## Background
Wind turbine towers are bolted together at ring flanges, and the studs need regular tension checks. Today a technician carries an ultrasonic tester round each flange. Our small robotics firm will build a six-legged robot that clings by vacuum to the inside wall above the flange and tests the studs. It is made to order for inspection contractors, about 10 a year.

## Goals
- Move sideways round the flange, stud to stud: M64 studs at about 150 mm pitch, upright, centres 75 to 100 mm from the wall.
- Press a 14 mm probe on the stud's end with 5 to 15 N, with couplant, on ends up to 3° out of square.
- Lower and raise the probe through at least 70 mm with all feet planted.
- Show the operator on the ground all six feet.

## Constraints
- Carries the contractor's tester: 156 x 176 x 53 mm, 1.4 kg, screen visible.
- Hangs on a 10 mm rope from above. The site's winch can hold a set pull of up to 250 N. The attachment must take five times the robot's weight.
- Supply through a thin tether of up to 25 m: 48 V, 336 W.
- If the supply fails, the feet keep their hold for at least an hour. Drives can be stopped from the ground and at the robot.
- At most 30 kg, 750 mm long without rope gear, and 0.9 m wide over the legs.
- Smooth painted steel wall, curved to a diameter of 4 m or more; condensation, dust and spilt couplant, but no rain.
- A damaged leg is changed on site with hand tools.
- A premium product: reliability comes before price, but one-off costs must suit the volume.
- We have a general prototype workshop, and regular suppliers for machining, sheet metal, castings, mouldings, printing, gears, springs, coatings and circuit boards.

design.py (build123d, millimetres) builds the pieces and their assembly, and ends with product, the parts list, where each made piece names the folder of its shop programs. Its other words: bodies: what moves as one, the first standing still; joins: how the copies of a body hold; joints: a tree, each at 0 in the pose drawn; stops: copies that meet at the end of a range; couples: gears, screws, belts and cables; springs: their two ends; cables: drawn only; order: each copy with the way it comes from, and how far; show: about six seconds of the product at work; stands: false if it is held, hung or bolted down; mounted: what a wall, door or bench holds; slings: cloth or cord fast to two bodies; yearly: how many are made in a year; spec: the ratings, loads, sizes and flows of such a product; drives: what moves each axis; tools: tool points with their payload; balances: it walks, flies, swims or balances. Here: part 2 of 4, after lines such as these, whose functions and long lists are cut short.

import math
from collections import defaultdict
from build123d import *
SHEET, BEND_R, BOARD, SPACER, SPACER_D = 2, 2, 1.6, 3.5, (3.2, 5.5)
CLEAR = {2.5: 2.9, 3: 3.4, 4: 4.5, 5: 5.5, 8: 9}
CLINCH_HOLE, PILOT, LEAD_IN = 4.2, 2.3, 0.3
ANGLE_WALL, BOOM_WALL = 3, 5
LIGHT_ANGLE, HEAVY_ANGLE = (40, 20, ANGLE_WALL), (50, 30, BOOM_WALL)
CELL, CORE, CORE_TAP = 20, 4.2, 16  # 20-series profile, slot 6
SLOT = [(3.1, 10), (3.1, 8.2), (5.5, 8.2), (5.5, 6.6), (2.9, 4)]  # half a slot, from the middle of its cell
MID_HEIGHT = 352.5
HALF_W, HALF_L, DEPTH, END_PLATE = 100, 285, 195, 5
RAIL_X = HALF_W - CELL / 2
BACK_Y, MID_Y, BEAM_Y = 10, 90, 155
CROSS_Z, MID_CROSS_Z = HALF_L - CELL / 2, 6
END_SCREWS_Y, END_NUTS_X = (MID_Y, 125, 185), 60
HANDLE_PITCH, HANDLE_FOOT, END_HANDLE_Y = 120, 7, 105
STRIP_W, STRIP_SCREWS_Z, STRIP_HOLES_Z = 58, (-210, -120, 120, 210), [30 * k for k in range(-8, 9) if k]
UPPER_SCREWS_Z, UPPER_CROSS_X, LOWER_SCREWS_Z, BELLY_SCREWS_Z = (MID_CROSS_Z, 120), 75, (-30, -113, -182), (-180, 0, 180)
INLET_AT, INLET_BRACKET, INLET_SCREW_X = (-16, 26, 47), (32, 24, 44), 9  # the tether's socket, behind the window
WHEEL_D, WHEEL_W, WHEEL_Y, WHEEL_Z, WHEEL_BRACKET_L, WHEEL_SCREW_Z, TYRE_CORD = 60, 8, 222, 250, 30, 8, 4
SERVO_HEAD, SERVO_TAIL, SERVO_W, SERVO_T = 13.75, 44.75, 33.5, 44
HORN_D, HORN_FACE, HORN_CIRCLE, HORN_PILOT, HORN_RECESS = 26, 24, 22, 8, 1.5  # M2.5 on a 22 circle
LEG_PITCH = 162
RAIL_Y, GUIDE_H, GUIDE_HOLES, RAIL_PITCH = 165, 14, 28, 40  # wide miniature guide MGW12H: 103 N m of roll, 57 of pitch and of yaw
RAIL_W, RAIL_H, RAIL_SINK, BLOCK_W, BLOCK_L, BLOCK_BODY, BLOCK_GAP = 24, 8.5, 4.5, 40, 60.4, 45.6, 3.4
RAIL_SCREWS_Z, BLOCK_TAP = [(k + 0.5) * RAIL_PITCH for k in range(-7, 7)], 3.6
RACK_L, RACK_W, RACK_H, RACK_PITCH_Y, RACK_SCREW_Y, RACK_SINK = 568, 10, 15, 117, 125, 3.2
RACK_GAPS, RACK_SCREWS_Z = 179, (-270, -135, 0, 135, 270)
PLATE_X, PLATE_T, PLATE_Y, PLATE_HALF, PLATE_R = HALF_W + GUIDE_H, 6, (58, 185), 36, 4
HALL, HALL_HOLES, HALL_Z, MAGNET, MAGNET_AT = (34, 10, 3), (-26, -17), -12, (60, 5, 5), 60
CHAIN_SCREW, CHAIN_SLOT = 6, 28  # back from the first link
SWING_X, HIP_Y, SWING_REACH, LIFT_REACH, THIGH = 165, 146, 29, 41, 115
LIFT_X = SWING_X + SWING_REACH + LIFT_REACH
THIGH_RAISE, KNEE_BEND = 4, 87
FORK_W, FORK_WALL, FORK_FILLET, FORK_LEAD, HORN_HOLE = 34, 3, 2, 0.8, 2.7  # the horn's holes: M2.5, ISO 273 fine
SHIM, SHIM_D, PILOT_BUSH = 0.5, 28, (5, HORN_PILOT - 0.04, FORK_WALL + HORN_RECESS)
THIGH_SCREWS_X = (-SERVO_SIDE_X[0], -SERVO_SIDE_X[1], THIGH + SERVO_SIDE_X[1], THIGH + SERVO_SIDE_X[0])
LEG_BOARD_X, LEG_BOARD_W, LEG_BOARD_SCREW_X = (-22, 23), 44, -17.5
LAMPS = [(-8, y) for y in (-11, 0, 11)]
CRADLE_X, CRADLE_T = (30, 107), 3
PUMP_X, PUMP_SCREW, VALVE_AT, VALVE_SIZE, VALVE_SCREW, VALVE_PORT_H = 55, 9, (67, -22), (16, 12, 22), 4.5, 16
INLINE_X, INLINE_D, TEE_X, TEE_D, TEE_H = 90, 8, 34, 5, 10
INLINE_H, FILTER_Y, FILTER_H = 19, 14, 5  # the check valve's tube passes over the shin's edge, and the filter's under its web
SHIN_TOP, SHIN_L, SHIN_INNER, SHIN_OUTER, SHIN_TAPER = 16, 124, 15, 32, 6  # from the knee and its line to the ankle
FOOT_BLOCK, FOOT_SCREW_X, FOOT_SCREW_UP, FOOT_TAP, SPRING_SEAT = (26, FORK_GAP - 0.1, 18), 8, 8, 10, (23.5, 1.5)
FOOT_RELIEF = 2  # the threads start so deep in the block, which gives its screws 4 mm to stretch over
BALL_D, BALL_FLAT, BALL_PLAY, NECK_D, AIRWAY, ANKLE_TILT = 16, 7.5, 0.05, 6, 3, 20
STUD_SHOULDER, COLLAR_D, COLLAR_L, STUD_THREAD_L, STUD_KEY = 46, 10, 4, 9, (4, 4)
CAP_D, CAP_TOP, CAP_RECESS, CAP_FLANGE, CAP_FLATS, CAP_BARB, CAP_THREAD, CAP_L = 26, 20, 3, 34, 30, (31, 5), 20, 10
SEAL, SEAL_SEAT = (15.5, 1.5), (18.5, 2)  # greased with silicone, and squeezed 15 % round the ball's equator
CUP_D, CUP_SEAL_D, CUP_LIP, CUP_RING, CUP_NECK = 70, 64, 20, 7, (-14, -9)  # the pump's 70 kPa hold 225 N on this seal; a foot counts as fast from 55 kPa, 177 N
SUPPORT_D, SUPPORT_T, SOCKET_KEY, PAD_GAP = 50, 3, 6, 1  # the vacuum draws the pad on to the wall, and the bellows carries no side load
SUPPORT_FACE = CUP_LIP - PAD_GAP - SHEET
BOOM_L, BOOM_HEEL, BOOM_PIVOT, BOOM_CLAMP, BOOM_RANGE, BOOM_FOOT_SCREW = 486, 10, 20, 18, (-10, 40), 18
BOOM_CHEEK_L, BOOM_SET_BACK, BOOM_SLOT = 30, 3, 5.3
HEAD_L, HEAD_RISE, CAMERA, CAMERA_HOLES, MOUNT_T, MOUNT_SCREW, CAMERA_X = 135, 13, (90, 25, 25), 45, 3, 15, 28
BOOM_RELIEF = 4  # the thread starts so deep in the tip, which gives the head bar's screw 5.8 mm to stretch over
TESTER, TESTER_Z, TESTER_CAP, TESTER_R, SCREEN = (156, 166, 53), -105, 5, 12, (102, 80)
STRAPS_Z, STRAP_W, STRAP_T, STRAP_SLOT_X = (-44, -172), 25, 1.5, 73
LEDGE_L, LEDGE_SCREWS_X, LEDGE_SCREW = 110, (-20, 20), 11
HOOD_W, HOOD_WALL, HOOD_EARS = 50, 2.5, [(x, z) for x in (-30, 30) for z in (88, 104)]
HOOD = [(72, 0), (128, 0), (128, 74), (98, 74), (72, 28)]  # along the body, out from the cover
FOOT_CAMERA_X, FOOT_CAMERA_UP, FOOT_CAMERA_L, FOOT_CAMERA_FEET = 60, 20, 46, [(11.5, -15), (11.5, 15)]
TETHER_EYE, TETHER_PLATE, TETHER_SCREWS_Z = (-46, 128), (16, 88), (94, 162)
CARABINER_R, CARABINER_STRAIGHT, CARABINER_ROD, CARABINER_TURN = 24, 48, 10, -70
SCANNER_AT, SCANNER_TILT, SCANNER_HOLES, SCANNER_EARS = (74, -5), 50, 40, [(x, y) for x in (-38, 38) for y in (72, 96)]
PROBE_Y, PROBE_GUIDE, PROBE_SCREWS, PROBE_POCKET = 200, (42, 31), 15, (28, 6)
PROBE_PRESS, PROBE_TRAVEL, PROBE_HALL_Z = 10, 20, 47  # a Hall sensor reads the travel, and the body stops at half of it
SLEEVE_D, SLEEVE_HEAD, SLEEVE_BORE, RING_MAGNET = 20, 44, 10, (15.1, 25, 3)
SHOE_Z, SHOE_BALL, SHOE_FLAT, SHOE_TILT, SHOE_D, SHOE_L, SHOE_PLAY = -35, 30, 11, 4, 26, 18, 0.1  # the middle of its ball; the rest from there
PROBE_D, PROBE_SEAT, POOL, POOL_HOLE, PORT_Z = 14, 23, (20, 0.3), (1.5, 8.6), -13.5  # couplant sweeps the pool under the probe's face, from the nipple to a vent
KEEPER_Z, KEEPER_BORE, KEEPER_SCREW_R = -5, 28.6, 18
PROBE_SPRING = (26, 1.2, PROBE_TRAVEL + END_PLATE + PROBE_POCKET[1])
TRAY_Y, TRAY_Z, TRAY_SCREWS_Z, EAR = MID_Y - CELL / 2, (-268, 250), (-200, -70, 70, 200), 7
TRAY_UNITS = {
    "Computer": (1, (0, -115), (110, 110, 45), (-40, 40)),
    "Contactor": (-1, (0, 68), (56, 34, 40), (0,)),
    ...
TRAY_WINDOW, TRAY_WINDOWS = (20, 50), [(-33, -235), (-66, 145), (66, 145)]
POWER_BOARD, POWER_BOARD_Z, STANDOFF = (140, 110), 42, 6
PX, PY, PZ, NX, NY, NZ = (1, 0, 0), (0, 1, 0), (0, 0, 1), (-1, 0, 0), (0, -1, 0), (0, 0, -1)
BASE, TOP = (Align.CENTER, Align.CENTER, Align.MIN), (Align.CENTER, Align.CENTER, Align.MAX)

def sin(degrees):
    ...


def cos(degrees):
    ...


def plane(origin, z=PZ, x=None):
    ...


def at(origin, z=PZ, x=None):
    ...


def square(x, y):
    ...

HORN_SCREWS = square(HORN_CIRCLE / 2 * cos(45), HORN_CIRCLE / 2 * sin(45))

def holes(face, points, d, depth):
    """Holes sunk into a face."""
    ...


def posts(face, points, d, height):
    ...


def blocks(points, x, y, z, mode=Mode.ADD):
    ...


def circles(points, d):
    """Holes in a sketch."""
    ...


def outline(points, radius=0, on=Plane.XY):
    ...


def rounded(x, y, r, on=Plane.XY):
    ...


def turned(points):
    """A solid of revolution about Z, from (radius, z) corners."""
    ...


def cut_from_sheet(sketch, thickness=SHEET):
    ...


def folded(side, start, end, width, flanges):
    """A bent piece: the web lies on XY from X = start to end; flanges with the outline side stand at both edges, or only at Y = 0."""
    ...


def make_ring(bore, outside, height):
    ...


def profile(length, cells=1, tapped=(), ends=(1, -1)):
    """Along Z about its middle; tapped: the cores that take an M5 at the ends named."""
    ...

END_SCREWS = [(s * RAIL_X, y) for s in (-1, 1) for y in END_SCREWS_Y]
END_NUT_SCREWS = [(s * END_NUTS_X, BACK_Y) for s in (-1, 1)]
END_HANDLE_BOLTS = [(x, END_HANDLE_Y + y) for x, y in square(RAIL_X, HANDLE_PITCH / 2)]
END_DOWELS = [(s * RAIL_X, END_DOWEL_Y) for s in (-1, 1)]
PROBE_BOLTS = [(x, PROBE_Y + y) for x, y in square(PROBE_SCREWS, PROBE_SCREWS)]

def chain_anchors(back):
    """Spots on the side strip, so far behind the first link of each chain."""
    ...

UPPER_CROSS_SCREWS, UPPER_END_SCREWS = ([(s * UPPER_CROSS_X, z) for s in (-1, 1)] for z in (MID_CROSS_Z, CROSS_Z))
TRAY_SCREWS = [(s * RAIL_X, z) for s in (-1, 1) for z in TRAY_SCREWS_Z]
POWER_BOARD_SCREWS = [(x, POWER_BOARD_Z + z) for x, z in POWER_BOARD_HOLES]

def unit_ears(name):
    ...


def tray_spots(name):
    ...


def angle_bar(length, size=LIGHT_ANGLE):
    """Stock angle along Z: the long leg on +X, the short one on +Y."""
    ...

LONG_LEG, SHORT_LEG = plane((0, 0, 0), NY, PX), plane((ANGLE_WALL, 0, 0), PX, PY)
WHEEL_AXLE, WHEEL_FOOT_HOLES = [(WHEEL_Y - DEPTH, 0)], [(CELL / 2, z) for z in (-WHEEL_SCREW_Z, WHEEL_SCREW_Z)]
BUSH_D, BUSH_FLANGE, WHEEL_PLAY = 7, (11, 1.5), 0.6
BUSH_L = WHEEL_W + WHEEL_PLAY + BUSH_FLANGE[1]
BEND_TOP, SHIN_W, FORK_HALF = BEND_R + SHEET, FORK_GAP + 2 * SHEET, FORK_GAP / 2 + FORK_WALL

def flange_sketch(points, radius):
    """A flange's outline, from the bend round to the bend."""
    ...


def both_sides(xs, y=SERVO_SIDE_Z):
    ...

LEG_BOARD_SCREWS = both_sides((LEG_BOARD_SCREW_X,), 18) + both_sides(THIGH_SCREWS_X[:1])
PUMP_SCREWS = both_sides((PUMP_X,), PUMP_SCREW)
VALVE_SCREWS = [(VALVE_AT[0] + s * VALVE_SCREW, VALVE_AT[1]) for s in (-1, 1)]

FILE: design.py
def clip_sketch(d, wall, height, on):
    """A post with a sprung C that takes a round part from above."""
    with BuildSketch(on) as s:
        with Locations((0, height / 2)):
            Rectangle(0.7 * d, height)
        with Locations((0, height)):
            Circle(d / 2 + wall)
            Circle(d / 2, mode=Mode.SUBTRACT)
        with Locations((0, height + d / 2)):
            Rectangle(d - 0.7, d, mode=Mode.SUBTRACT)
        with Locations((0, height + d)):
            Rectangle(2 * d, 1.15 * d, mode=Mode.SUBTRACT)
    return s.sketch


def make_pump_cradle():
    start, end = CRADLE_X
    face = Plane.XY.offset(CRADLE_T)
    with BuildPart() as p:
        with BuildSketch():
            with Locations(((start + end) / 2, 0)):
                RectangleRounded(end - start, SERVO_T - 2, 3)
            with Locations(VALVE_AT):
                RectangleRounded(VALVE_SIZE[0] + 4, VALVE_SIZE[1] + 1, 2)
        extrude(amount=CRADLE_T)
        for y, height in ((0, INLINE_H), (FILTER_Y, FILTER_H)):
            extrude(clip_sketch(INLINE_D, 1.7, height, plane((INLINE_X, y, CRADLE_T), PX, PY)), 3, both=True)
        extrude(clip_sketch(TEE_D, 1.2, TEE_H, plane((TEE_X, TEE_Y - 6, CRADLE_T), NY, PX)), 2.5, both=True)
        holes(face, both_sides(THIGH_SCREWS_X[1:]), 5.4, CRADLE_T)  # over the heads of the plate's screws, which bear on metal
        holes(face, PUMP_SCREWS, CLEAR[3], CRADLE_T)
        with Locations(plane((0, 0, 0), NZ, PX)), Locations(*((x, -y) for x, y in VALVE_SCREWS)):
            CounterSinkHole(CLEAR[3] / 2, 3.4, CRADLE_T, 90)
    return p.part


PUMP_PORT_H, PUMP_PORT_X, NIPPLE_D = INLINE_H, 20, 3  # for tube of 4 x 2.5


def make_vacuum_pump():
    with BuildPart() as p:
        extrude(rounded(28, 28, 5), PUMP_PORT_H + 4)
        Cylinder(13.5, 34, align=BASE)
        fillet(p.edges().group_by(Axis.Z)[-1], 1.5)
        Cylinder(2.8, 36, align=BASE)
        posts(plane((14, 0, PUMP_PORT_H), PX, PY), [(0, 0), (-7, 0)], NIPPLE_D, PUMP_PORT_X - 14)
        holes(plane((0, 0, 0), NZ, PX), both_sides((0,), PUMP_SCREW), 3, 5)
    return p.part


def make_vent_valve():
    long, wide, high = VALVE_SIZE
    with BuildPart() as p:
        extrude(rounded(long, wide, 1), high)
        for way in (1, -1):
            holes(plane((way * long / 2, 0, VALVE_PORT_H), (way, 0, 0)), [(0, 0)], 5, 5)
        holes(plane((0, 0, 0), NZ, PX), [(s * VALVE_SCREW, 0) for s in (-1, 1)], 3, 5)
    return p.part


FITTING_L = 13


def make_hose_fitting():
    with BuildPart() as p:
        add(turned([(0, -4), (2.5, -4), (2.5, 0), (3.2, 0), (3.2, FITTING_L - 1), (2.6, FITTING_L), (0, FITTING_L)]))
        with BuildSketch():
            RegularPolygon(3.5, 6, major_radius=False)
        extrude(amount=4)
        Hole(1.25)
        holes(Plane.XY.offset(FITTING_L), [(0, 0)], 4, 10)  # the tube's socket
    return p.part


INLINE_L = 28


def make_inline_part():
    """Filter or check valve, with a nipple at each end."""
    end, body, nipple = INLINE_L / 2, INLINE_L / 2 - 5, NIPPLE_D / 2
    return turned([(1, -end), (nipple, -end), (nipple, -body - 1), (INLINE_D / 2, -body), (INLINE_D / 2, body), (nipple, body + 1), (nipple, end), (1, end)])


TEE_HALF, TEE_Y, TEE_STEM = 11, 4, (-6, 0, 6)


def make_tee():
    with BuildPart() as p:
        Cylinder(TEE_D / 2, 2 * TEE_HALF, rotation=(90, 0, 0))
        posts(plane((0, 0, 0), TEE_STEM), [(0, 0)], 4, Vector(TEE_STEM).length)
    return p.part


def make_leg_board():
    start, end = LEG_BOARD_X
    with BuildSketch() as s:
        with Locations(((start + end) / 2, 0)):
            RectangleRounded(end - start, LEG_BOARD_W, 2)
        circles(LEG_BOARD_SCREWS, 2.7)
        circles([(x + s * 1.27, y) for x, y in LAMPS for s in (-1, 1)], 0.9)
    return cut_from_sheet(s.sketch, BOARD)


def on_shin(along, inward):
    """A point on the shin's side, from the knee: along its line to the ankle, and away from its web."""
    along, inward = along + SHIN_TOP, inward + SHIN_OUTER
    return along * cos(SHIN_TAPER) + inward * sin(SHIN_TAPER), inward * cos(SHIN_TAPER) - along * sin(SHIN_TAPER)


SHIN_EYE, SHIN_HORN_HOLES = on_shin(0, 0), [on_shin(*spot) for spot in HORN_SCREWS]


def make_shin(drilled=True):
    """The knee's holes are drilled after bending, in line and as close as those of the forks."""
    start = BEND_TOP * sin(SHIN_TAPER)
    end = (SHIN_TOP + SHIN_L + BEND_TOP * sin(SHIN_TAPER)) / cos(SHIN_TAPER)
    with BuildSketch() as side:
        add(flange_sketch([(start, BEND_TOP), (end, BEND_TOP), on_shin(SHIN_L, SHIN_INNER), on_shin(-SHIN_TOP, SHIN_INNER)], 3))
        if drilled:
            circles([SHIN_EYE], HORN_PILOT)
            circles(SHIN_HORN_HOLES, HORN_HOLE)
        circles([on_shin(SHIN_L - FOOT_SCREW_UP, s * FOOT_SCREW_X) for s in (-1, 1)], CLEAR[3])
    return folded(side.sketch, start, end, SHIN_W, 2)


FOOT_STUD_TAP, FOOT_STUD_DRILL, STUD_SEAT_D = 11, 13, 16
FOOT_SCREWS = [(s * FOOT_SCREW_X, 0) for s in (-1, 1)]


def make_foot_block():
    """Z points to the cup; the face that the ball stud seats on is z = 0."""
    wide, long, high = FOOT_BLOCK
    with BuildPart() as p:
        extrude(rounded(wide, long, 2), -high)
        with BuildSketch():
            Circle(SPRING_SEAT[0] / 2)
            Circle(STUD_SEAT_D / 2, mode=Mode.SUBTRACT)
        extrude(amount=-SPRING_SEAT[1], mode=Mode.SUBTRACT)
        holes(Plane.XY, [(0, 0)], 8, FOOT_STUD_TAP)
        holes(Plane.XY, [(0, 0)], 6.8, FOOT_STUD_DRILL)
        holes(Plane.XY, [(0, 0)], 5, high)
        for way in (1, -1):
            side = plane((0, way * long / 2, -FOOT_SCREW_UP), (0, way, 0), PX)
            holes(side, FOOT_SCREWS, CLEAR[3], FOOT_RELIEF)
            holes(side, FOOT_SCREWS, 3, FOOT_TAP)
            holes(side, FOOT_SCREWS, 2.5, FOOT_TAP + 2)
    return p.part


def on_ball(r=None, z=None, play=0):
    """The other coordinate of a point on the ball."""
    return math.sqrt((BALL_D / 2 + play) ** 2 - (z if r is None else r) ** 2)


STUD_RELIEF = (6.2, 2.5)


def make_ball_stud():
    """A key in its ball tightens it to 4 N m, before the socket closes the ankle."""
    seat, tip, (relief, relief_l), (key, key_l) = -STUD_SHOULDER, -STUD_SHOULDER - STUD_THREAD_L, STUD_RELIEF, STUD_KEY
    flat = Plane.XY.offset(BALL_FLAT)
    with BuildPart() as p:
        add(turned([(0, tip), (3.2, tip), (4, tip + 0.8), (4, seat - relief_l), (relief / 2, seat - relief_l), (relief / 2, seat), (COLLAR_D / 2, seat),
                    (COLLAR_D / 2, seat + COLLAR_L), (NECK_D / 2, -CAP_TOP), (NECK_D / 2, 0), (0, 0)]))
        Sphere(BALL_D / 2)
        blocks([(0, 0, BALL_FLAT)], BALL_D, BALL_D, 2, Mode.SUBTRACT)
        Hole(AIRWAY / 2)
        with BuildSketch(flat):
            RegularPolygon(key / 2, 6, major_radius=False)
        extrude(amount=-key_l, mode=Mode.SUBTRACT)
    return p.part


SOCKET_NOSE, SOCKET_RELIEF, SOCKET_BORE = SEAL_SEAT[1] / 2, (18.4, 2), (10, 9)


def make_ankle_socket():
    """Closes the ball's seat and the seal's gland, and carries the pad; its airway takes a key."""
    big, (relief, relief_l) = CAP_THREAD / 2, SOCKET_RELIEF
    with BuildPart() as p:
        add(turned([(0, SOCKET_NOSE), (big - 0.7, SOCKET_NOSE), (big, SOCKET_NOSE + 0.7), (big, CAP_L - relief_l), (relief / 2, CAP_L - relief_l), (relief / 2, CAP_L),
                    (CAP_D / 2, CAP_L), (SUPPORT_D / 2, SUPPORT_FACE - SUPPORT_T), (SUPPORT_D / 2, SUPPORT_FACE), (0, SUPPORT_FACE)]))
        Sphere(BALL_D / 2 + BALL_PLAY, mode=Mode.SUBTRACT)
        holes(plane((0, 0, 0), NZ), [(0, 0)], *SOCKET_BORE)
        with BuildSketch():
            RegularPolygon(SOCKET_KEY / 2, 6, major_radius=False)
        extrude(amount=SUPPORT_FACE, mode=Mode.SUBTRACT)
    return p.part


def make_cup_pad():
    """Its slot lets the air from the lip to the airway."""
    with BuildSketch() as s:
        Circle(SUPPORT_D / 2)
        circles([(0, 0)], SOCKET_BORE[0])
        with Locations((SUPPORT_D / 2, 0)):
            Rectangle(SUPPORT_D, AIRWAY, mode=Mode.SUBTRACT)
    return cut_from_sheet(s.sketch)


CAP_RELIEF, CAP_FLOOR = (20.4, SOCKET_NOSE + 2), CAP_RECESS - CAP_TOP


def throat(z):
    """The radius at which the cap meets the stud's neck at full tilt."""
    return NECK_D / 2 / cos(ANKLE_TILT) - z * sin(ANKLE_TILT) / cos(ANKLE_TILT) + 0.05


def make_ankle_cap():
    """The cup's neck goes over its barb; a spanner on its flats holds it while the socket is turned."""
    (top, neck), (barb, barb_l), (relief, relief_end), recess, gland = CUP_NECK, CAP_BARB, CAP_RELIEF, SPRING_SEAT[0] / 2, SEAL_SEAT[0] / 2
    with BuildPart() as p:
        add(turned([(throat(CAP_FLOOR), CAP_FLOOR), (recess, CAP_FLOOR), (recess, -CAP_TOP), (CAP_FLANGE / 2, -CAP_TOP), (CAP_FLANGE / 2, top), (CAP_D / 2, top),
                    (CAP_D / 2, neck), (barb / 2, neck), (barb / 2, neck + 1), (CAP_D / 2, neck + barb_l), (CAP_D / 2, CAP_L), (CAP_THREAD / 2, CAP_L),
                    (CAP_THREAD / 2, relief_end), (relief / 2, relief_end), (relief / 2, SOCKET_NOSE), (gland, SOCKET_NOSE), (gland, -SOCKET_NOSE), (throat(-SOCKET_NOSE), -SOCKET_NOSE)]))
        Sphere(BALL_D / 2 + BALL_PLAY, mode=Mode.SUBTRACT)
        blocks([(s * (CAP_FLATS / 2 + 2), 0, -CAP_TOP) for s in (-1, 1)], 4, CAP_FLANGE, CAP_TOP + top, Mode.SUBTRACT)
    return p.part


def make_spring(outside, wire, fitted):
    return make_ring(outside - 2 * wire, outside, fitted)


CUP_BORE = 53


def make_cup_bellows():
    (top, neck), ring, grip = CUP_NECK, CUP_LIP - CUP_RING, CAP_D / 2 - 0.3
    outer = [(grip, top), (18, top), (28.5, top + 6), (23.5, top + 10), (29.5, top + 14.5), (24, top + 18.5), (29, ring - 4), (29, ring)]
    inner = [(CUP_BORE / 2, ring), (CUP_BORE / 2, ring - 3), (21, top + 18.5), (26, top + 14.5), (20.5, top + 10), (24.5, top + 6), (18, neck), (grip, neck)]
    with BuildPart() as p:
        with BuildSketch(Plane.XZ) as s:
            Polygon(*outer, *inner, align=None)
            fillet([v for v in s.vertices() if (round(v.X, 1), round(v.Y, 1)) in outer[2:7]], 1.8)
        revolve(axis=Axis.Z)
    return p.part


def make_cup_lip():
    ring, bore = CUP_LIP - CUP_RING, CUP_BORE / 2
    with BuildPart() as p:
        revolve(outline([(bore, ring), (CUP_D / 2, ring), (CUP_D / 2, CUP_LIP), (CUP_SEAL_D / 2, CUP_LIP), (bore, CUP_LIP - 3)], 1, Plane.XZ), Axis.Z)
    return p.part


# ---------------------------------------------------------------- boom
BOOM_BOLTS = (BOOM_HEEL - BOOM_L / 2, BOOM_HEEL + BOOM_CLAMP - BOOM_L / 2)
BOOM_HOLE, BOOM_TIP = 5.1, Plane.XY.offset(BOOM_L / 2)


def make_boom():
    with BuildPart() as p:
        add(profile(BOOM_L, tapped=[(0, 0)], ends=(1,)))
        holes(BOOM_TIP, [(0, 0)], CLEAR[5], BOOM_RELIEF)
        holes(plane((CELL / 2, 0, 0), PX, PZ), [(z, 0) for z in BOOM_BOLTS], BOOM_HOLE, CELL)
    return p.part


def make_head_bar():
    with BuildPart() as p:
        add(profile(HEAD_L))
        holes(plane((0, -CELL / 2, -HEAD_RISE), NY), [(0, 0)], 4.5, CELL)  # for the key of the hidden screw
    return p.part


BOOM_FOOT = plane((BOOM_WALL, 0, 0), PX, PY)


def boom_slot(hand):
    """The clamp bolt's way, on the long leg."""
    low, high = BOOM_RANGE
    with BuildSketch() as s:
        with BuildLine(mode=Mode.PRIVATE):
            middle = CenterArc((BOOM_PIVOT, -hand * BOOM_SET_BACK), BOOM_CLAMP, hand * low, hand * (high - low))
        SlotArc(middle, BOOM_SLOT)
    return LONG_LEG * s.sketch


def make_boom_cheek(hand):
    with BuildPart() as p:
        add(angle_bar(BOOM_CHEEK_L, HEAVY_ANGLE))
        extrude(boom_slot(hand), BOOM_WALL, dir=PY, mode=Mode.SUBTRACT)
        holes(LONG_LEG, [(BOOM_PIVOT, -hand * BOOM_SET_BACK)], BOOM_HOLE, BOOM_WALL)
        holes(BOOM_FOOT, [(BOOM_FOOT_SCREW, 0)], CLEAR[5], BOOM_WALL)
    return p.part


def make_left_boom_cheek():
    return make_boom_cheek(-1)


def make_right_boom_cheek():
    return make_boom_cheek(1)


def make_camera_mount():
    """In the head bar's frame: the flange lies on its +X face, and the plate behind the camera."""
    with BuildPart() as p:
        extrude(rounded(CAMERA_X, 56, 3, plane((CELL / 2 + CAMERA_X / 2, -CELL / 2, 0), NY, PX)), MOUNT_T)
        extrude(rounded(CELL, 44, 1, plane((CELL / 2, -1.5, 0), PX, PY)), MOUNT_T)
        holes(plane((CELL / 2 + MOUNT_T, 0, 0), PX, PZ), [(s * MOUNT_SCREW, 0) for s in (-1, 1)], CLEAR[4], MOUNT_T)
        holes(plane((CAMERA_X, -CELL / 2 - MOUNT_T, 0), NY, PZ), [(s * CAMERA_HOLES / 2, 0) for s in (-1, 1)], CLEAR[3], MOUNT_T)
    return p.part


USB_TONGUE = (8.3, 2.5, 1.2)  # USB type C


def make_depth_camera():
    """Its back lies on XY and it looks along +Z; two M3, 45 apart."""
    long, wide, deep = CAMERA
    with BuildPart() as p:
        extrude(rounded(long, wide, 10), deep)
        fillet(p.edges().group_by(Axis.Z)[0], 3)
        blocks([(3 * k, s * wide / 2, 7) for k in range(-10, 11) for s in (-1, 1)], 1.3, 2, 4, Mode.SUBTRACT)  # vents
        holes(Plane.XY.offset(deep), [(x, 0) for x in (-32, -17, 4, 33)], 8, 1)
        holes(plane((0, 0, 0), NZ, PX), [(s * CAMERA_HOLES / 2, 0) for s in (-1, 1)], 3, 4.5)
        extrude(rounded(*USB_TONGUE, plane((-long / 2, 0, 10), NX, PZ)), -6, mode=Mode.SUBTRACT)
    return p.part


PLUG_L = 20


def make_camera_plug():
    with BuildPart() as p:
        loft([rounded(11, 7, 2), rounded(11, 7, 2, Plane.XY.offset(12)), rounded(6, 6, 2, Plane.XY.offset(PLUG_L))], ruled=True)
        extrude(rounded(USB_TONGUE[0], USB_TONGUE[1] + 0.03, USB_TONGUE[2]), -6)
    return p.part


def make_cable_tie():
    """Round the boom and the two camera leads."""
    half = CELL / 2
    hug = [(-half, -half), (half, -half), (half + 4, -4), (half + 4, 4), (half, half), (-half, half)]
    with BuildPart() as p:
        with BuildSketch():
            Polygon(*hug, align=None)
            offset(amount=1.2)
            Polygon(*hug, align=None, mode=Mode.SUBTRACT)
            with Locations((-CELL / 2 - 3, 6)):
                Rectangle(4.5, 5)
        extrude(amount=5)
    return p.part


# ---------------------------------------------------------------- payload on the back
def make_tester_case():
    """It lies on its back on XY."""
    wide, long, deep = TESTER
    with BuildPart() as p:
        extrude(rounded(wide, deep, TESTER_R, plane((0, 0, deep / 2), NY, PX)), long / 2, both=True)
        blocks([(0, 8, deep - 2)], *SCREEN, 2, Mode.SUBTRACT)
        blocks([(s * 64, 0, deep - 1) for s in (-1, 1)], 1.5, long, 1, Mode.SUBTRACT)
    return p.part


TESTER_SOCKETS, TESTER_SOCKET, TESTER_PLUG, PLUG_BOOT = [(-62, 12), (32, 12)], (9, 9), (6, 18), 20
# The plug's nose is slit into four fingers, whose barbs snap into a groove in the socket
NOSE_L, NOSE_PLAY, FINGER_T, FINGER_SLIT = 10, 0.1, 0.4, 1
BARB, BARB_L, LATCH_GROOVE = 0.4, 1.5, (7, 2)


def make_tester_cap():
    with BuildPart() as p:
        extrude(rounded(TESTER[0], TESTER[2], TESTER_R), TESTER_CAP)
        chamfer(p.edges().group_by(Axis.Z)[-1], 1)
        posts(Plane.XY.offset(TESTER_CAP), TESTER_SOCKETS, *TESTER_SOCKET)
        mouth = Plane.XY.offset(TESTER_CAP + TESTER_SOCKET[1])
        holes(mouth, TESTER_SOCKETS, TESTER_PLUG[0], NOSE_L)
        holes(mouth.offset(BARB_L + NOSE_PLAY - NOSE_L), TESTER_SOCKETS, *LATCH_GROOVE)
    return p.part


def make_tester_plug():
    bore, length = TESTER_PLUG
    nose, catch = (bore - NOSE_PLAY) / 2, BARB_L - NOSE_L
    with BuildPart() as p:
        add(turned([(0, -NOSE_L), (nose - FINGER_T / 2, -NOSE_L), (nose + BARB, catch), (nose, catch), (nose, 0),
                    (4.5, 0), (4.5, length - 6), (3.8, length - 5), (3.8, length), (0, length)]))
        holes(Plane.XY, [(0, 0)], 2 * (nose - FINGER_T), NOSE_L)
        for size in ((FINGER_SLIT, 2 * bore), (2 * bore, FINGER_SLIT)):
            blocks([(0, 0, -NOSE_L)], *size, NOSE_L, Mode.SUBTRACT)
    return p.part


def make_plug_boot():
    return turned([(0, 0), (3.8, 0), (3.8, 6), (2.4, PLUG_BOOT), (0, PLUG_BOOT)])


def make_tester_screen():
    with BuildPart() as p:
        Box(*SCREEN, 1.5, align=BASE)
    return p.part


def make_strap():
    """Round the tester and through the cover, whose outer face is Y = 0."""
    wide, _, deep = TESTER
    with BuildPart() as p:
        with BuildSketch() as s:
            for grow, mode in ((STRAP_T, Mode.ADD), (0, Mode.SUBTRACT)):
                with BuildSketch(mode=mode):
                    with Locations((0, deep / 2)):
                        RectangleRounded(wide + 2 * grow, deep + 2 * grow, TESTER_R + grow)
                    with Locations((0, 8 - SHEET)):
                        Rectangle(2 * (STRAP_SLOT_X + grow), 16 + 2 * grow)
            with Locations((48, deep + 3)):
                RectangleRounded(22, 5, 2)  # buckle
        extrude(amount=STRAP_W / 2, both=True)
    return p.part


def make_tester_ledge():
    with BuildPart() as p:
        add(folded(flange_sketch([(-LEDGE_L / 2, BEND_TOP), (LEDGE_L / 2, BEND_TOP), (LEDGE_L / 2, 28), (-LEDGE_L / 2, 28)], 4), -LEDGE_L / 2, LEDGE_L / 2, 18, 1))
        holes(Plane.XY.offset(SHEET), [(x, LEDGE_SCREW) for x in LEDGE_SCREWS_X], CLEAR[3], SHEET)
    return p.part


HOOD_SLANT = Vector(0, *HOOD[3]) - Vector(0, *HOOD[4])
HOOD_LENS = plane((Vector(0, *HOOD[3]) + Vector(0, *HOOD[4])) / 2, Vector(PX).cross(HOOD_SLANT), PX)
HOOD_CAMERA, HOOD_SCREWS = (HOOD_W - 2 * HOOD_WALL, 30, 20), square(18, 9)


def make_camera_hood():
    with BuildPart() as p:
        extrude(outline(HOOD, on=Plane.YZ), HOOD_W / 2, both=True)
        chamfer([e for e in p.edges() if e.center().Z > 1], 1.2)
        with BuildSketch(Plane.YZ):
            Polygon((HOOD[0][0], -10), (HOOD[1][0], -10), *HOOD[2:], align=None)
            offset(amount=-HOOD_WALL, kind=Kind.INTERSECTION)
        extrude(amount=HOOD_W / 2 - HOOD_WALL + 0.1, both=True, mode=Mode.SUBTRACT)
        blocks([(math.copysign(HOOD_W / 2 + 4, x), z, 0) for x, z in HOOD_EARS], 11, 10, 3)
        holes(Plane.XY.offset(3), HOOD_EARS, CLEAR[3], 3)
        holes(HOOD_LENS, [(0, 0)], 27, HOOD_WALL)
        holes(HOOD_LENS, HOOD_SCREWS, CLEAR[3], HOOD_WALL)
        posts(plane((0, HOOD[1][0], 55), PY), [(0, 0)], 9, 12)  # knob
    return p.part


def make_hood_camera():
    """Its front lies on XY."""
    with BuildPart() as p:
        Box(HOOD_CAMERA[0] - 1, *HOOD_CAMERA[1:], align=TOP)
        Cylinder(13, HOOD_WALL, align=BASE)
        holes(Plane.XY.offset(HOOD_WALL), [(0, 0)], 18, 1.5)
        holes(Plane.XY, HOOD_SCREWS, 3, 5)
    return p.part


def make_foot_camera_bracket():
    """The camera's front lies on the long leg, and its lens looks out over the foot."""
    with BuildPart() as p:
        add(angle_bar(FOOT_CAMERA_L))
        holes(LONG_LEG, [(FOOT_CAMERA_UP, 0)], 27, ANGLE_WALL)
        holes(LONG_LEG, [(FOOT_CAMERA_UP + y, x) for x, y in HOOD_SCREWS], CLEAR[3], ANGLE_WALL)
        holes(SHORT_LEG, FOOT_CAMERA_FEET, CLEAR[3], ANGLE_WALL)
    return p.part


def make_push_button():
    with BuildPart() as p:
        add(turned([(0, -18), (5, -18), (5, -12), (6, -12), (6, 0), (7.5, 0), (7.5, 3), (6, 4.5), (4.5, 4.5), (4.5, 9), (0, 9)]))
    return p.part


def make_stop_button():
    """With a mushroom head."""
    return turned([(0, -24), (7, -24), (7, -12), (8, -12), (8, 0), (9.5, 0), (9.5, 3), (7, 3), (7, 9), (15, 11), (15, 15), (11, 18), (0, 18)])


def make_button_nut(d=12):
    with BuildPart() as p:
        with BuildSketch():
            RegularPolygon(d / 2 + 1, 6, major_radius=False)
        extrude(amount=2.5)
        Hole(d / 2)
    return p.part


INLET_UP = INLET_AT[2] - MID_CROSS_Z - CELL / 2
INLET_SCREWS = [(s * INLET_SCREW_X, INLET_AT[1] - BACK_Y) for s in (-1, 1)]
TETHER_D, INLET_L, INLET_FLANGE, TETHER_PLUG = 4, 16, 1.5, (9, 10, 34)


def make_socket_bracket():
    wide, foot, high = INLET_BRACKET
    with BuildSketch() as side:
        add(flange_sketch([(-wide / 2, BEND_TOP), (wide / 2, BEND_TOP), (wide / 2, high), (-wide / 2, high)], 6))
        circles([(0, INLET_UP)], 12.4)
    with BuildPart() as p:
        add(folded(side.sketch, -wide / 2, wide / 2, foot, 1))
        holes(Plane.XY.offset(SHEET), INLET_SCREWS, CLEAR[4], SHEET)
    return p.part


def make_tether_socket():
    nose, deep, _ = TETHER_PLUG
    return turned([(0, -INLET_L), (5, -INLET_L), (5, -12), (6, -12), (6, 0), (7.5, 0), (7.5, INLET_FLANGE), (nose / 2, INLET_FLANGE), (nose / 2, INLET_FLANGE - deep), (0, INLET_FLANGE - deep)])


def make_tether_plug():
    nose, deep, length = TETHER_PLUG
    return turned([(0, -deep), (nose / 2, -deep), (nose / 2, 0), (6, 0), (6, length - 12), (3.5, length), (0, length)])


GRIP_EYE, GRIP_SLEEVE, GRIP_LEAN, GRIP_SLIDE = (9, 2), (-14, 2, 42), 35, 15  # ring and wire; the sleeve's offset, start and end


def make_tether_grip():
    """Its eye lies in YZ; the sleeve beside it closes on the tether when that is pulled."""
    aside, start, end = GRIP_SLEEVE
    with BuildPart() as p:
        Torus(*GRIP_EYE, rotation=(0, 90, 0))
        posts(Plane.XY.offset(start), [(0, aside)], TETHER_D + 5, end - start)
        holes(Plane.XY.offset(end), [(0, aside)], TETHER_D, end - start)
    return p.part


def make_tether_plate():
    with BuildSketch() as s:
        RectangleRounded(*TETHER_PLATE, 6)
        circles([(0, 0)], CLEAR[5])
        circles([(0, z - TETHER_EYE[1]) for z in TETHER_SCREWS_Z], CLEAR[3])
    return cut_from_sheet(s.sketch)


def make_carabiner():
    """An oval in XZ, long in Z, open for its gate on +X."""
    half = CARABINER_STRAIGHT / 2
    with BuildPart() as p:
        for way in (1, -1):
            with BuildSketch(Plane.XY.offset(way * half)):
                with Locations((CARABINER_R, 0)):
                    Circle(CARABINER_ROD / 2)
            revolve(axis=Axis((0, 0, way * half), (0, -way, 0)), revolution_arc=180)
        posts(Plane.XY.offset(-half), [(-CARABINER_R, 0)], CARABINER_ROD, 2 * half)
    return p.part


def make_carabiner_gate():
    with BuildPart() as p:
        Cylinder(8, CARABINER_STRAIGHT - 4)
        Cylinder(CARABINER_ROD / 2, CARABINER_STRAIGHT)
        with Locations(*((0, 0, 7 * k) for k in range(-2, 3))):
            Torus(8.6, 1.6, mode=Mode.SUBTRACT)
    return p.part


GRAB_T, GRAB_HOLE, GRAB_CAM = 22, 18, (-8, 34)


def make_rope_grab():
    """Its plates lie in XZ, about the hole for the carabiner."""
    with BuildPart() as p:
        extrude(outline([(-16, -16), (14, -16), (42, -6), (60, 14), (50, 36), (20, 38), (-16, 24)], 10, Plane.XZ), GRAB_T / 2, both=True)
        chamfer([e for f in p.faces().filter_by(Axis.Y) for e in f.edges()], 1.5)
        blocks([(20, 0, 16)], 90, 11, 40, Mode.SUBTRACT)  # the rope's way
        face = Plane.XZ.offset(GRAB_T / 2)
        holes(face, [(0, 0)], GRAB_HOLE, GRAB_T)
        holes(face, [(12, 23)], 8, 4)
        posts(face, [(24, 15), (48, 17)], 8, 1.5)  # rivets
    return p.part


def make_grab_lever():
    with BuildPart() as p:
        with BuildSketch(Plane.XZ.offset(-GRAB_T / 2)):
            with Locations(GRAB_CAM):
                Circle(13)
            with Locations((8, 28)):
                SlotOverall(36, 12, rotation=-20)
        extrude(amount=-8)
    return p.part


# ---------------------------------------------------------------- lower end; the plate's underside is z = 0
SCANNER_BASE = plane((0, *SCANNER_AT), (0, -sin(SCANNER_TILT), -cos(SCANNER_TILT)), PX)
SCANNER_SCREWS, SCANNER_PAD = square(SCANNER_HOLES / 2, SCANNER_HOLES / 2), 4


def make_scanner():
    with BuildPart() as p:
        extrude(rounded(50, 50, 4), 41)
        add(turned([(0, 41), (20, 41), (18, 60), (18, 68), (16, 70), (0, 70)]))
        holes(plane((0, 0, 0), NZ, PX), SCANNER_SCREWS, 3, 6)
    return p.part


def make_scanner_mount():
    y, z = SCANNER_AT
    low = (y + 25 * cos(SCANNER_TILT), z - 25 * sin(SCANNER_TILT))
    with BuildPart() as p:
        extrude(rounded(57, 50, 2, SCANNER_BASE), -SCANNER_PAD)
        for s in (-1, 1):
            extrude(outline([(y - 3, 0), low, (low[0] + 12, low[1] + 10), (low[0] + 12, 0)], on=Plane.YZ.offset(s * 27)), 1.5, both=True)
            blocks([(s * 35, 84, -4)], 18, 36, 4)
        holes(SCANNER_BASE, SCANNER_SCREWS, CLEAR[3], SCANNER_PAD)
        holes(Plane.XY, SCANNER_EARS, CLEAR[4], 4)
    return p.part


GUIDE_BORE, GUIDE_TAP = SLEEVE_D + 0.2, 6
GUIDE_SIDE, GUIDE_SIDE_HOLES = plane((0, -PROBE_GUIDE[0] / 2, PROBE_HALL_Z - END_PLATE), NY, PZ), [(x, 0) for x in HALL_HOLES]


def make_probe_guide():
    """It stands on the bottom plate."""
    wide, high = PROBE_GUIDE
    with BuildPart() as p:
        extrude(rounded(wide, wide, 5), high)
        Hole(GUIDE_BORE / 2)
        holes(plane((0, 0, 0), NZ), [(0, 0)], *PROBE_POCKET)
        chamfer([e for e in p.edges() if e.is_closed and round(e.center().Z) in (0, high)], LEAD_IN)
        holes(Plane.XY.offset(high), square(PROBE_SCREWS, PROBE_SCREWS), CLEAR[4], high)
        holes(GUIDE_SIDE, GUIDE_SIDE_HOLES, 3, GUIDE_TAP)
        holes(GUIDE_SIDE, GUIDE_SIDE_HOLES, 2.5, GUIDE_TAP + 2)
    return p.part

SLEEVE_TOP, SLEEVE_END, CLIP_GROOVE, SLEEVE_STUB = END_PLATE + PROBE_GUIDE[1], SHOE_Z + KEEPER_Z, (12, 1.35), (15, 7)
CLIP_Z, SEAT_R = SLEEVE_TOP + RING_MAGNET[2], SHOE_BALL / 2 + SHOE_PLAY
SEAT_TOP = SHOE_BALL / 2 * cos(math.degrees(math.acos(2 * SHOE_FLAT / SHOE_BALL)) - SHOE_TILT) + 0.02  # the ball's flat meets it at full tilt
KEEPER_SCREWS, KEEPER_PILOT = [(KEEPER_SCREW_R * cos(a), KEEPER_SCREW_R * sin(a)) for a in (90, 210, 330)], 10
LEAD_BORE = 7


def make_probe_sleeve():
    head, (groove, groove_w), (stub, stub_h) = SLEEVE_HEAD / 2, CLIP_GROOVE, SLEEVE_STUB
    with BuildPart() as p:
        add(turned([(0, SLEEVE_END), (head, SLEEVE_END), (head, -PROBE_TRAVEL), (SLEEVE_D / 2, -PROBE_TRAVEL), (SLEEVE_D / 2, SLEEVE_TOP - 0.5), (SLEEVE_D / 2 - 0.5, SLEEVE_TOP), (stub / 2, SLEEVE_TOP),
                    (stub / 2, CLIP_Z), (groove / 2, CLIP_Z), (groove / 2, CLIP_Z + groove_w), (stub / 2, CLIP_Z + groove_w), (stub / 2, SLEEVE_TOP + stub_h), (0, SLEEVE_TOP + stub_h)]))
        with BuildPart(mode=Mode.SUBTRACT):
            with Locations((0, 0, SHOE_Z)):
                Sphere(SEAT_R)
                Cylinder(SEAT_R, -KEEPER_Z, align=TOP)
            blocks([(0, 0, SHOE_Z + SEAT_TOP)], SLEEVE_HEAD, SLEEVE_HEAD, SEAT_R, Mode.SUBTRACT)
        Hole(LEAD_BORE / 2)
        holes(plane((0, 0, SLEEVE_END), NZ), [(0, 0)], SLEEVE_BORE, -SLEEVE_END)
        holes(Plane.XY.offset(SLEEVE_END + KEEPER_PILOT), KEEPER_SCREWS, PILOT, KEEPER_PILOT)
    return p.part


PROBE_FACE, PORT_TAP, PORT_DRILL = POOL[1] - SHOE_L, 3, 4.4
SHOE_PORTS = {name: plane(Vector(way) * SHOE_D / 2 + (0, 0, PORT_Z), way, PZ) for name, way in (("feed", NY), ("vent", PY), ("set screw", PX))}
POOL_HOLES = [(0, s * POOL_HOLE[1]) for s in (-1, 1)]


def make_probe_shoe():
    """About the middle of its ball. Its rim lies flat on the stud, and holds the probe's face square and just off it."""
    face = plane((0, 0, -SHOE_L), NZ, PX)
    with BuildPart() as p:
        Sphere(SHOE_BALL / 2)
        blocks([(0, 0, SHOE_FLAT)], SHOE_BALL, SHOE_BALL, SHOE_BALL, Mode.SUBTRACT)
        Cylinder(SHOE_D / 2, SHOE_L, align=TOP)
        Hole(LEAD_BORE / 2)
        holes(face, [(0, 0)], *POOL)
        holes(face, [(0, 0)], PROBE_D, POOL[1] + PROBE_SEAT)
        holes(face, POOL_HOLES, POOL_HOLE[0], SHOE_L + PORT_Z)
        for port in ("feed", "vent"):
            holes(SHOE_PORTS[port], [(0, 0)], 2.5, PORT_DRILL)
        holes(SHOE_PORTS["feed"], [(0, 0)], 3, PORT_TAP)
        holes(SHOE_PORTS["set screw"], [(0, 0)], 3, SHOE_D / 2)
    return p.part


def make_probe_keeper():
    with BuildSketch() as s:
        Circle(SLEEVE_HEAD / 2)
        circles([(0, 0)], KEEPER_BORE)
        circles(KEEPER_SCREWS, 3.2)
    return cut_from_sheet(s.sketch)


NIPPLE_L, NIPPLE_THREAD = 8, 2.2


def make_couplant_nipple():
    with BuildPart() as p:
        add(turned([(0, -NIPPLE_THREAD), (1.5, -NIPPLE_THREAD), (1.5, 0), (1.2, 0), (1.2, NIPPLE_L), (0, NIPPLE_L)]))
        with BuildSketch():
            RegularPolygon(2.25, 6, major_radius=False)
        extrude(amount=2.5)
        Hole(0.7)
    return p.part


PROBE_L = PROBE_SEAT + 8


def make_probe():
    return turned([(0, 0), (PROBE_D / 2 - 0.5, 0), (PROBE_D / 2 - 0.02, 0.5), (PROBE_D / 2 - 0.02, PROBE_SEAT), (2.5, PROBE_SEAT), (2.5, PROBE_L), (0, PROBE_L)])


def make_tray_unit(name):
    """A bought unit that stands on XY, with ears for its screws."""
    wide, long, high = TRAY_UNITS[name][2]
    with BuildPart() as p:
        if name == "Couplant pump":
            Cylinder(wide / 2, high, align=BASE)
            fillet(p.edges().group_by(Axis.Z)[-1], 3)
        else:
            extrude(rounded(wide, long, 4), high)
        if name in ("Computer", "Converter"):  # cooling fins
            blocks([(8 * k, 0, high - 8) for k in range(-5, 6)], 4, long, 8, Mode.SUBTRACT)
        blocks([(x - math.copysign(2, x), z, 0) for x, z in unit_ears(name)], 2 * EAR, 10, SHEET)
        holes(Plane.XY.offset(SHEET), unit_ears(name), CLEAR[3], SHEET)
    return p.part


# ---------------------------------------------------------------- where each copy goes, in the order of assembly
# Every metal thread without a lock nut takes medium thread locker, the ankle's socket too; on the ball stud it also seals the air's way.
PLACES, BODIES = defaultdict(list), defaultdict(list)
ORDER, JOINS, JOINTS, STOPS, COUPLES, DRIVES, SPRINGS, SLINGS, CABLES = [], [], [], [], [], [], [], [], []
FLIP = Rot(0, 180, 0)


def point(frame, spot=(0, 0, 0)):
    return [round(v, 3) for v in (frame * Pos(spot)).position]


def way(frame, direction=PZ):
    return [round(v, 5) for v in (frame * Pos(direction)).position - frame.position]


def spread(frame, spots, z=0, turn=Rot()):
    return [frame * Pos(x, y, z) * turn for x, y in spots]


def copies(piece, places, body="frame"):
    names = [f"{piece}-{len(PLACES[piece]) + k + 1}" for k in range(len(places))]
    PLACES[piece] += places
    BODIES[body] += names
    return names


def put(steps, names, direction, travel=60):
    steps.append({"put": names, "from": direction, "travel": travel} if steps else {"put": names})
    return names


def fit(steps, piece, places, body="frame", toward=PZ, travel=60):
    """New copies, which come in from that side of their own frame."""
    places = places if isinstance(places, list) else [places]
    return put(steps, copies(piece, places, body), way(places[0], toward), travel)


def fit_group(steps, name, group, direction, travel=150):
    steps.append({"group": name, "steps": group})
    steps.append({"put": ["@" + name], "from": direction, "travel": travel})


def fit_in_place(steps, piece, place, how, body="frame"):
    name, = copies(piece, [place], body)
    steps.append({"put": [name], "in_place": how})
    return name


def slide_in(steps, d, places):
    """Slot nuts come along their slot, and their spring balls keep them where they are set."""
    fit(steps, f"Slot nut M{d}", places, toward=PX, travel=2 * HALF_L + 20)


def screw_sheet(steps, places, travel=60):
    """Screws that hold a sheet to slot nuts."""
    fit(steps, "Flanged screw M4x6", places, travel=travel)


def press_in(steps, piece, host, places, body="frame", toward=PZ):
    JOINS.extend([name, host, "press"] for name in fit(steps, piece, places, body, toward))


def snap_grommets(steps, piece, sheet, places):
    JOINS.extend([grommet, sheet, "snap"] for grommet in fit(steps, piece, places))


def fit_servo(steps, place, body, output_turn, output_body, direction, kind="Leg"):
    pair = copies(f"{kind} servo case", [place], body) + copies(f"{kind} servo output", [place * Rot(0, 0, output_turn)], output_body)
    return put(steps, pair, direction)


def screw_to_horns(steps, output, body, arms, wall):
    """The horn lies on its arm; the idler, on -Z, has the shim."""
    fit(steps, "Horn shim", output * FLIP * Pos(0, 0, HORN_FACE), body, NY, 40)
    for side, shim in ((Rot(), 0), (FLIP, SHIM)):
        bush, = fit(steps, "Pilot bush", output * side * Pos(0, 0, HORN_FACE - HORN_RECESS), body)
        JOINS.append([bush, arms, "glue"])
        fit(steps, f"Button screw M2.5x{wall + 3}", spread(output * side, HORN_SCREWS, HORN_FACE + shim + wall), body)


def hinge(name, on, moves, frame, direction=PZ, **more):
    JOINTS.append({"name": name, "type": "hinge", "on": on, "moves": moves, "at": point(frame), "axis": way(frame, direction), **more})


BODY = Pos(0, 0, MID_HEIGHT)
BACK = BODY * at((0, 0, 0), NY, PX)
COVER, TRAY, BELLY = BACK * Pos(0, 0, SHEET), BACK * Pos(0, 0, -TRAY_Y), BODY * at((0, DEPTH, 0), PY, NX)
UNDER, OVER = BODY * Pos(0, 0, -HALF_L - END_PLATE), BODY * Pos(0, 0, HALF_L + END_PLATE)
SIDES = {"right": BODY, "left": BODY * FLIP}
ALONG = Rot(0, 0, 90)


def flank(side):
    """The side of the frame: X toward the wall, Y along the body."""
    return SIDES[side] * at((HALF_W, 0, 0), PX, PY)


def leg_name(side, k):
    return f"{side} {('lower', 'middle', 'upper')[1 + (k if side == 'right' else -k)]}"


PROBE_AXIS = UNDER * Pos(0, PROBE_Y, 0)
SHOE, GUIDE_FOOT = PROBE_AXIS * Pos(0, 0, SHOE_Z), PROBE_AXIS * Pos(0, 0, END_PLATE)


def fit_hall_sensor(steps, place, body="frame"):
    fit(steps, "Hall sensor", place, body)
    fit(steps, "Button screw M3x8", spread(place, [(x, 0) for x in HALL_HOLES], HALL[2]), body)


def build_probe(plate):
    steps, head, shoe = [], [], []
    guide, = fit(steps, "Probe guide", GUIDE_FOOT)
    fit_hall_sensor(steps, GUIDE_FOOT * Location(GUIDE_SIDE))
    fit_group(ORDER, "probe guide", steps, PY, 80)
    fit(ORDER, "Cap screw M4x35", spread(UNDER, PROBE_BOLTS, SLEEVE_TOP))
    fit(shoe, "Probe shoe", SHOE, "probe shoe")
    fit(shoe, "Probe", SHOE * Pos(0, 0, PROBE_FACE), "probe shoe", NZ)
    fit(shoe, "Set screw M3x6", SHOE * Location(SHOE_PORTS["set screw"]) * Pos(0, 0, -0.02), "probe shoe")
    sleeve, = fit(head, "Probe sleeve", PROBE_AXIS, "probe")
    fit_group(head, "probe shoe", shoe, NZ, 60)
    fit(head, "Probe keeper", PROBE_AXIS * Pos(0, 0, SLEEVE_END - SHEET), "probe", NZ)
    fit(head, "Tapping screw 2.9x9.5", spread(PROBE_AXIS, KEEPER_SCREWS, SLEEVE_END - SHEET, FLIP), "probe")
    fit(head, "Couplant nipple", SHOE * Location(SHOE_PORTS["feed"]), "probe shoe")
    foot = PROBE_AXIS * Pos(0, 0, -PROBE_TRAVEL)
    spring, = fit(head, "Probe spring", foot, "probe", travel=80)
    fit_group(ORDER, "probe", head, NZ)
    ring, = fit(ORDER, "Ring magnet", PROBE_AXIS * Pos(0, 0, SLEEVE_TOP), "probe", travel=30)
    clip, = fit(ORDER, "E-clip", PROBE_AXIS * Pos(0, 0, CLIP_Z) * Rot(0, 0, -90), "probe", NX, 30)
    JOINS.append([clip, sleeve, "snap"])
    # The round sleeve can also turn a little, as far as the couplant's tube lets it
    JOINTS.append({"name": "probe", "type": "slide", "on": "frame", "moves": "probe", "at": point(PROBE_AXIS), "axis": PZ, "range": [0, PROBE_TRAVEL]})
    tilt = [-SHOE_TILT, SHOE_TILT]
    JOINTS.append({"name": "probe shoe", "type": "ball", "on": "probe", "moves": "probe shoe", "at": point(SHOE), "axis": PZ,
                   "range": {"tilt": tilt, "lean": tilt, "turn": [-180, 180]}, "holds_by": "load"})
    STOPS.extend([{"joint": "probe", "at": 0, "between": [ring, guide]}, {"joint": "probe", "at": PROBE_TRAVEL, "between": [sleeve, plate]}])
    SPRINGS.append({"copy": spring, "from": ["probe", point(foot)], "to": ["frame", point(foot, (0, 0, PROBE_SPRING[2]))]})


def build_scanner():
    steps, base = [], UNDER * Location(SCANNER_BASE)
    fit(steps, "Scanner mount", UNDER)
    fit(steps, "Laser scanner", base)
    fit(steps, "Cap screw M3x8", spread(base, SCANNER_SCREWS, -SCANNER_PAD, FLIP))
    fit_group(ORDER, "scanner", steps, NZ)
    fit(ORDER, "Cap screw M4x16", spread(UNDER, SCANNER_EARS, -4, FLIP))
    fit(ORDER, "Lock nut M4", spread(UNDER, SCANNER_EARS, END_PLATE), travel=12)


def build_tray():
    steps, top = [], TRAY * Pos(0, 0, SHEET)
    tray, = fit(steps, "Tray", TRAY)
    spots = {side: [spot for name, unit in TRAY_UNITS.items() if unit[0] == side for spot in tray_spots(name)] for side in (1, -1)}
    press_in(steps, "Clinch nut M3", tray, spread(TRAY, spots[1], 0, FLIP))
    press_in(steps, "Clinch nut M3", tray, spread(top, spots[-1]))
    press_in(steps, "Clinch standoff", tray, spread(TRAY, POWER_BOARD_SCREWS), toward=NZ)
    snap_grommets(steps, "Tray grommet", tray, spread(TRAY, TRAY_WINDOWS))
    for name, (side, (x, z), _, _) in TRAY_UNITS.items():
        place = top * Pos(x, z) if side > 0 else TRAY * Pos(x, z) * FLIP
        fit(steps, name, place, travel=90)
        fit(steps, "Button screw M3x6", spread(place, unit_ears(name), SHEET), travel=90)
    fit(steps, "Power board", top * Pos(0, POWER_BOARD_Z, STANDOFF))
    fit(steps, "Button screw M3x6", spread(top, POWER_BOARD_SCREWS, STANDOFF + BOARD))
    for side, s in (("left", -1), ("right", 1)):
        rail = []
        bar, = fit(rail, "Mid rail", BODY * Pos(s * RAIL_X, MID_Y))
        magnets = spread(flank(side), [(MID_Y, k * LEG_PITCH + HALL_Z + MAGNET_AT) for k in (-1, 0, 1)], SLOT[-1][1] - CELL / 2, ALONG)
        JOINS.extend([magnet, bar, "glue"] for magnet in fit(rail, "Bar magnet", magnets))
        slide_in(rail, 4, spread(TRAY, [(s * RAIL_X, z) for z in TRAY_SCREWS_Z], 0, ALONG))
        fit_group(steps, f"mid rail {s}", rail, PY)
    screw_sheet(steps, spread(top, TRAY_SCREWS))
    fit_group(ORDER, "tray", steps, PZ)
    fit(ORDER, "Button screw M5x16", spread(UNDER, [spot for spot in END_SCREWS if spot[1] == MID_Y], 0, FLIP))


def build_side_beam(side):
    steps, frame, face = [], SIDES[side], flank(side)
    rail_spots, rack_spots = [(RAIL_Y, z) for z in RAIL_SCREWS_Z], [(RACK_SCREW_Y, z) for z in RACK_SCREWS_Z]
    belly = frame * at((RAIL_X, DEPTH, 0), PY, PZ)
    fit(steps, "Side beam", frame * Pos(RAIL_X, BEAM_Y))
    fit(steps, "Nut bar", face * Pos(RAIL_Y, 0) * ALONG, toward=PX, travel=2 * HALF_L + 20)
    slide_in(steps, 3, spread(face, rack_spots, 0, ALONG))
    slide_in(steps, 4, spread(belly, [(z, 0) for z in (*BELLY_SCREWS_Z, *(s * WHEEL_Z + dz for s in (-1, 1) for _, dz in WHEEL_FOOT_HOLES))]))
    rail = copies("Guide rail", [face * Pos(RAIL_Y, 0) * ALONG])
    sliders = [copies("Guide block", [face * Pos(RAIL_Y, k * LEG_PITCH) * ALONG], f"{leg_name(side, k)} carriage")[0] for k in (-1, 0, 1)]
    put(steps, rail + sliders, way(face))
    covered = [spot for spot in rail_spots if min(abs(spot[1] - k * LEG_PITCH) for k in (-1, 0, 1)) <= BLOCK_L / 2 + 4]
    fit(steps, "Cap screw M4x8", spread(face, [spot for spot in rail_spots if spot not in covered], RAIL_H - RAIL_SINK))
    fit(steps, "Cap screw M4x8", spread(face, covered, RAIL_H - RAIL_SINK))
    steps[-1]["aside"] = dict.fromkeys(sliders, [0, 0, LEG_PITCH / 2])
    rack, = fit(steps, "Rack", frame * at((HALF_W, RACK_PITCH_Y, 0), NY, PZ), toward=NY)
    fit(steps, "Cap screw M3x12", spread(face, rack_spots, RACK_W - RACK_SINK))
    for k in (-1, 1):
        bracket, name = frame * at((HALF_W, DEPTH, k * WHEEL_Z), PZ, PY), f"{leg_name(side, k)} wheel"
        axle, wheel = bracket * Location(LONG_LEG) * Pos(WHEEL_AXLE[0]), []
        fit(steps, "Wheel bracket", bracket, toward=PX)
        fit(steps, "Button screw M4x8", spread(bracket * Location(SHORT_LEG), WHEEL_FOOT_HOLES))
        hub, = fit(wheel, "Wheel", axle * Pos(0, 0, WHEEL_PLAY / 2), name)
        tyre, = fit(wheel, "Tyre", axle * Pos(0, 0, (WHEEL_W + WHEEL_PLAY) / 2), name)
        JOINS.append([tyre, hub, "snap"])
        fit_group(steps, name, wheel, way(axle))
        fit(steps, "Wheel bush", axle)
        fit(steps, "Cap screw M4x20", axle * Pos(0, 0, BUSH_L))
        fit(steps, "Lock nut M4", axle * Pos(0, 0, -ANGLE_WALL) * FLIP)
        hinge(name, "frame", name, axle)
    fit_group(ORDER, f"{side} beam", steps, PZ, 2 * HALF_L + 20)
    fit(ORDER, "Button screw M5x16", spread(UNDER, [(way(face)[0] * RAIL_X, y) for y in END_SCREWS_Y[1:]], 0, FLIP))
    return rack


def cross_member(z, nuts):
    steps = []
    fit(steps, "Cross member", BODY * at((0, BACK_Y, z), PX, PY))
    for d, places in nuts:
        slide_in(steps, d, places)
    return steps


def handle_spots(z):
    return [(s * HANDLE_PITCH / 2, z) for s in (-1, 1)]


def build_back_frame():
    steps = []
    for side, s in (("right", 1), ("left", -1)):
        rail = []
        fit(rail, "Back rail", BODY * Pos(s * RAIL_X, BACK_Y))
        slide_in(rail, 4, spread(BACK, [(s * RAIL_X, z) for z in UPPER_SCREWS_Z + LOWER_SCREWS_Z], 0, ALONG))
        slide_in(rail, 4, spread(flank(side), [(BACK_Y, z) for z in STRIP_SCREWS_Z], 0, ALONG))
        for t in (-1, 1):
            corner, across, along = (s * RAIL_X, BACK_Y, t * CROSS_Z), (-s, 0, 0), (0, 0, -t)
            put(rail, copies("Corner cube", [BODY * (at(corner, along, across) if s == t else at(corner, across, along))]), (0, 0, t))
            fit(rail, "Button screw M5x12", BODY * at(corner, (0, 0, t)) * Pos(0, 0, 2 - CELL / 2))
        fit_group(steps, f"{side} back rail", rail, (s, 0, 0))
    for t, end in ((-1, UNDER * FLIP), (1, OVER)):
        outer = spread(end, END_NUT_SCREWS + [(0, BACK_Y)] * (t < 0), -END_PLATE)
        nuts = [(5, spread(BACK, handle_spots(t * CROSS_Z))), (5, outer)]
        if t > 0:
            nuts = [(4, spread(BACK, UPPER_END_SCREWS[:1])), *nuts, (4, spread(BACK, UPPER_END_SCREWS[1:]))]
        fit_group(steps, f"cross member {t}", cross_member(t * CROSS_Z, nuts), NY)
        for s in (-1, 1):
            fit(steps, "Button screw M5x12", BODY * at((s * RAIL_X, BACK_Y, t * CROSS_Z), (s, 0, 0)) * Pos(0, 0, 2 - CELL / 2))
    fit_group(ORDER, "back frame", steps, NY)


def build_end_plate(piece, end, place):
    """end: its outer face, with Z outward."""
    steps = []
    plate, = fit(steps, piece, place)
    press_in(steps, "Dowel 4x12", plate, spread(end, END_DOWELS, 0, FLIP))
    return plate, steps


def fix_end_plate(end):
    fit(ORDER, "Button screw M5x10", spread(end, END_NUT_SCREWS))
    fit(ORDER, "Handle", spread(end, [(s * RAIL_X, END_HANDLE_Y) for s in (-1, 1)], 0, ALONG))
    fit(ORDER, "Cap screw M5x20", spread(end, END_HANDLE_BOLTS, HANDLE_FOOT))
    fit(ORDER, "Lock nut M5", spread(end, [spot for spot in END_HANDLE_BOLTS if spot[1] < END_HANDLE_Y], -END_PLATE, FLIP), travel=20)


def build_side_strip(side):
    steps, face = [], flank(side)
    strip, = fit(steps, "Side strip", face)
    press_in(steps, "Clinch nut M3", strip, spread(face, chain_anchors(CHAIN_SCREW), 0, FLIP))
    snap_grommets(steps, "Grommet", strip, spread(face, chain_anchors(CHAIN_SLOT)))
    fit_group(ORDER, f"{side} strip", steps, way(face))
    screw_sheet(ORDER, spread(face, [(BACK_Y, z) for z in STRIP_SCREWS_Z], SHEET))
    fit(ORDER, "Side eye", BODY * at(((HALF_W + SHEET) * way(face)[0], BACK_Y, MID_CROSS_Z), way(face), PZ))


def leg_frames(side, k):
    """The leg's root, the carriage plate, the thigh at the lift axis, and the knee with Z toward the cup."""
    root = SIDES[side] * Pos(0, 0, k * LEG_PITCH)
    thigh = root * at((LIFT_X, HIP_Y, 0), NY, PX) * Rot(0, -THIGH_RAISE, 0)
    return root, root * at((PLATE_X, 0, 0), PX, PY), thigh, thigh * Pos(THIGH, 0, 0) * Rot(0, 90 + KNEE_BEND, 0) * Rot(0, 0, 180)


SHIM_SIDE = Pos(0, SHIM / 2, 0)  # from the middle of a servo to the middle of its fork or shin
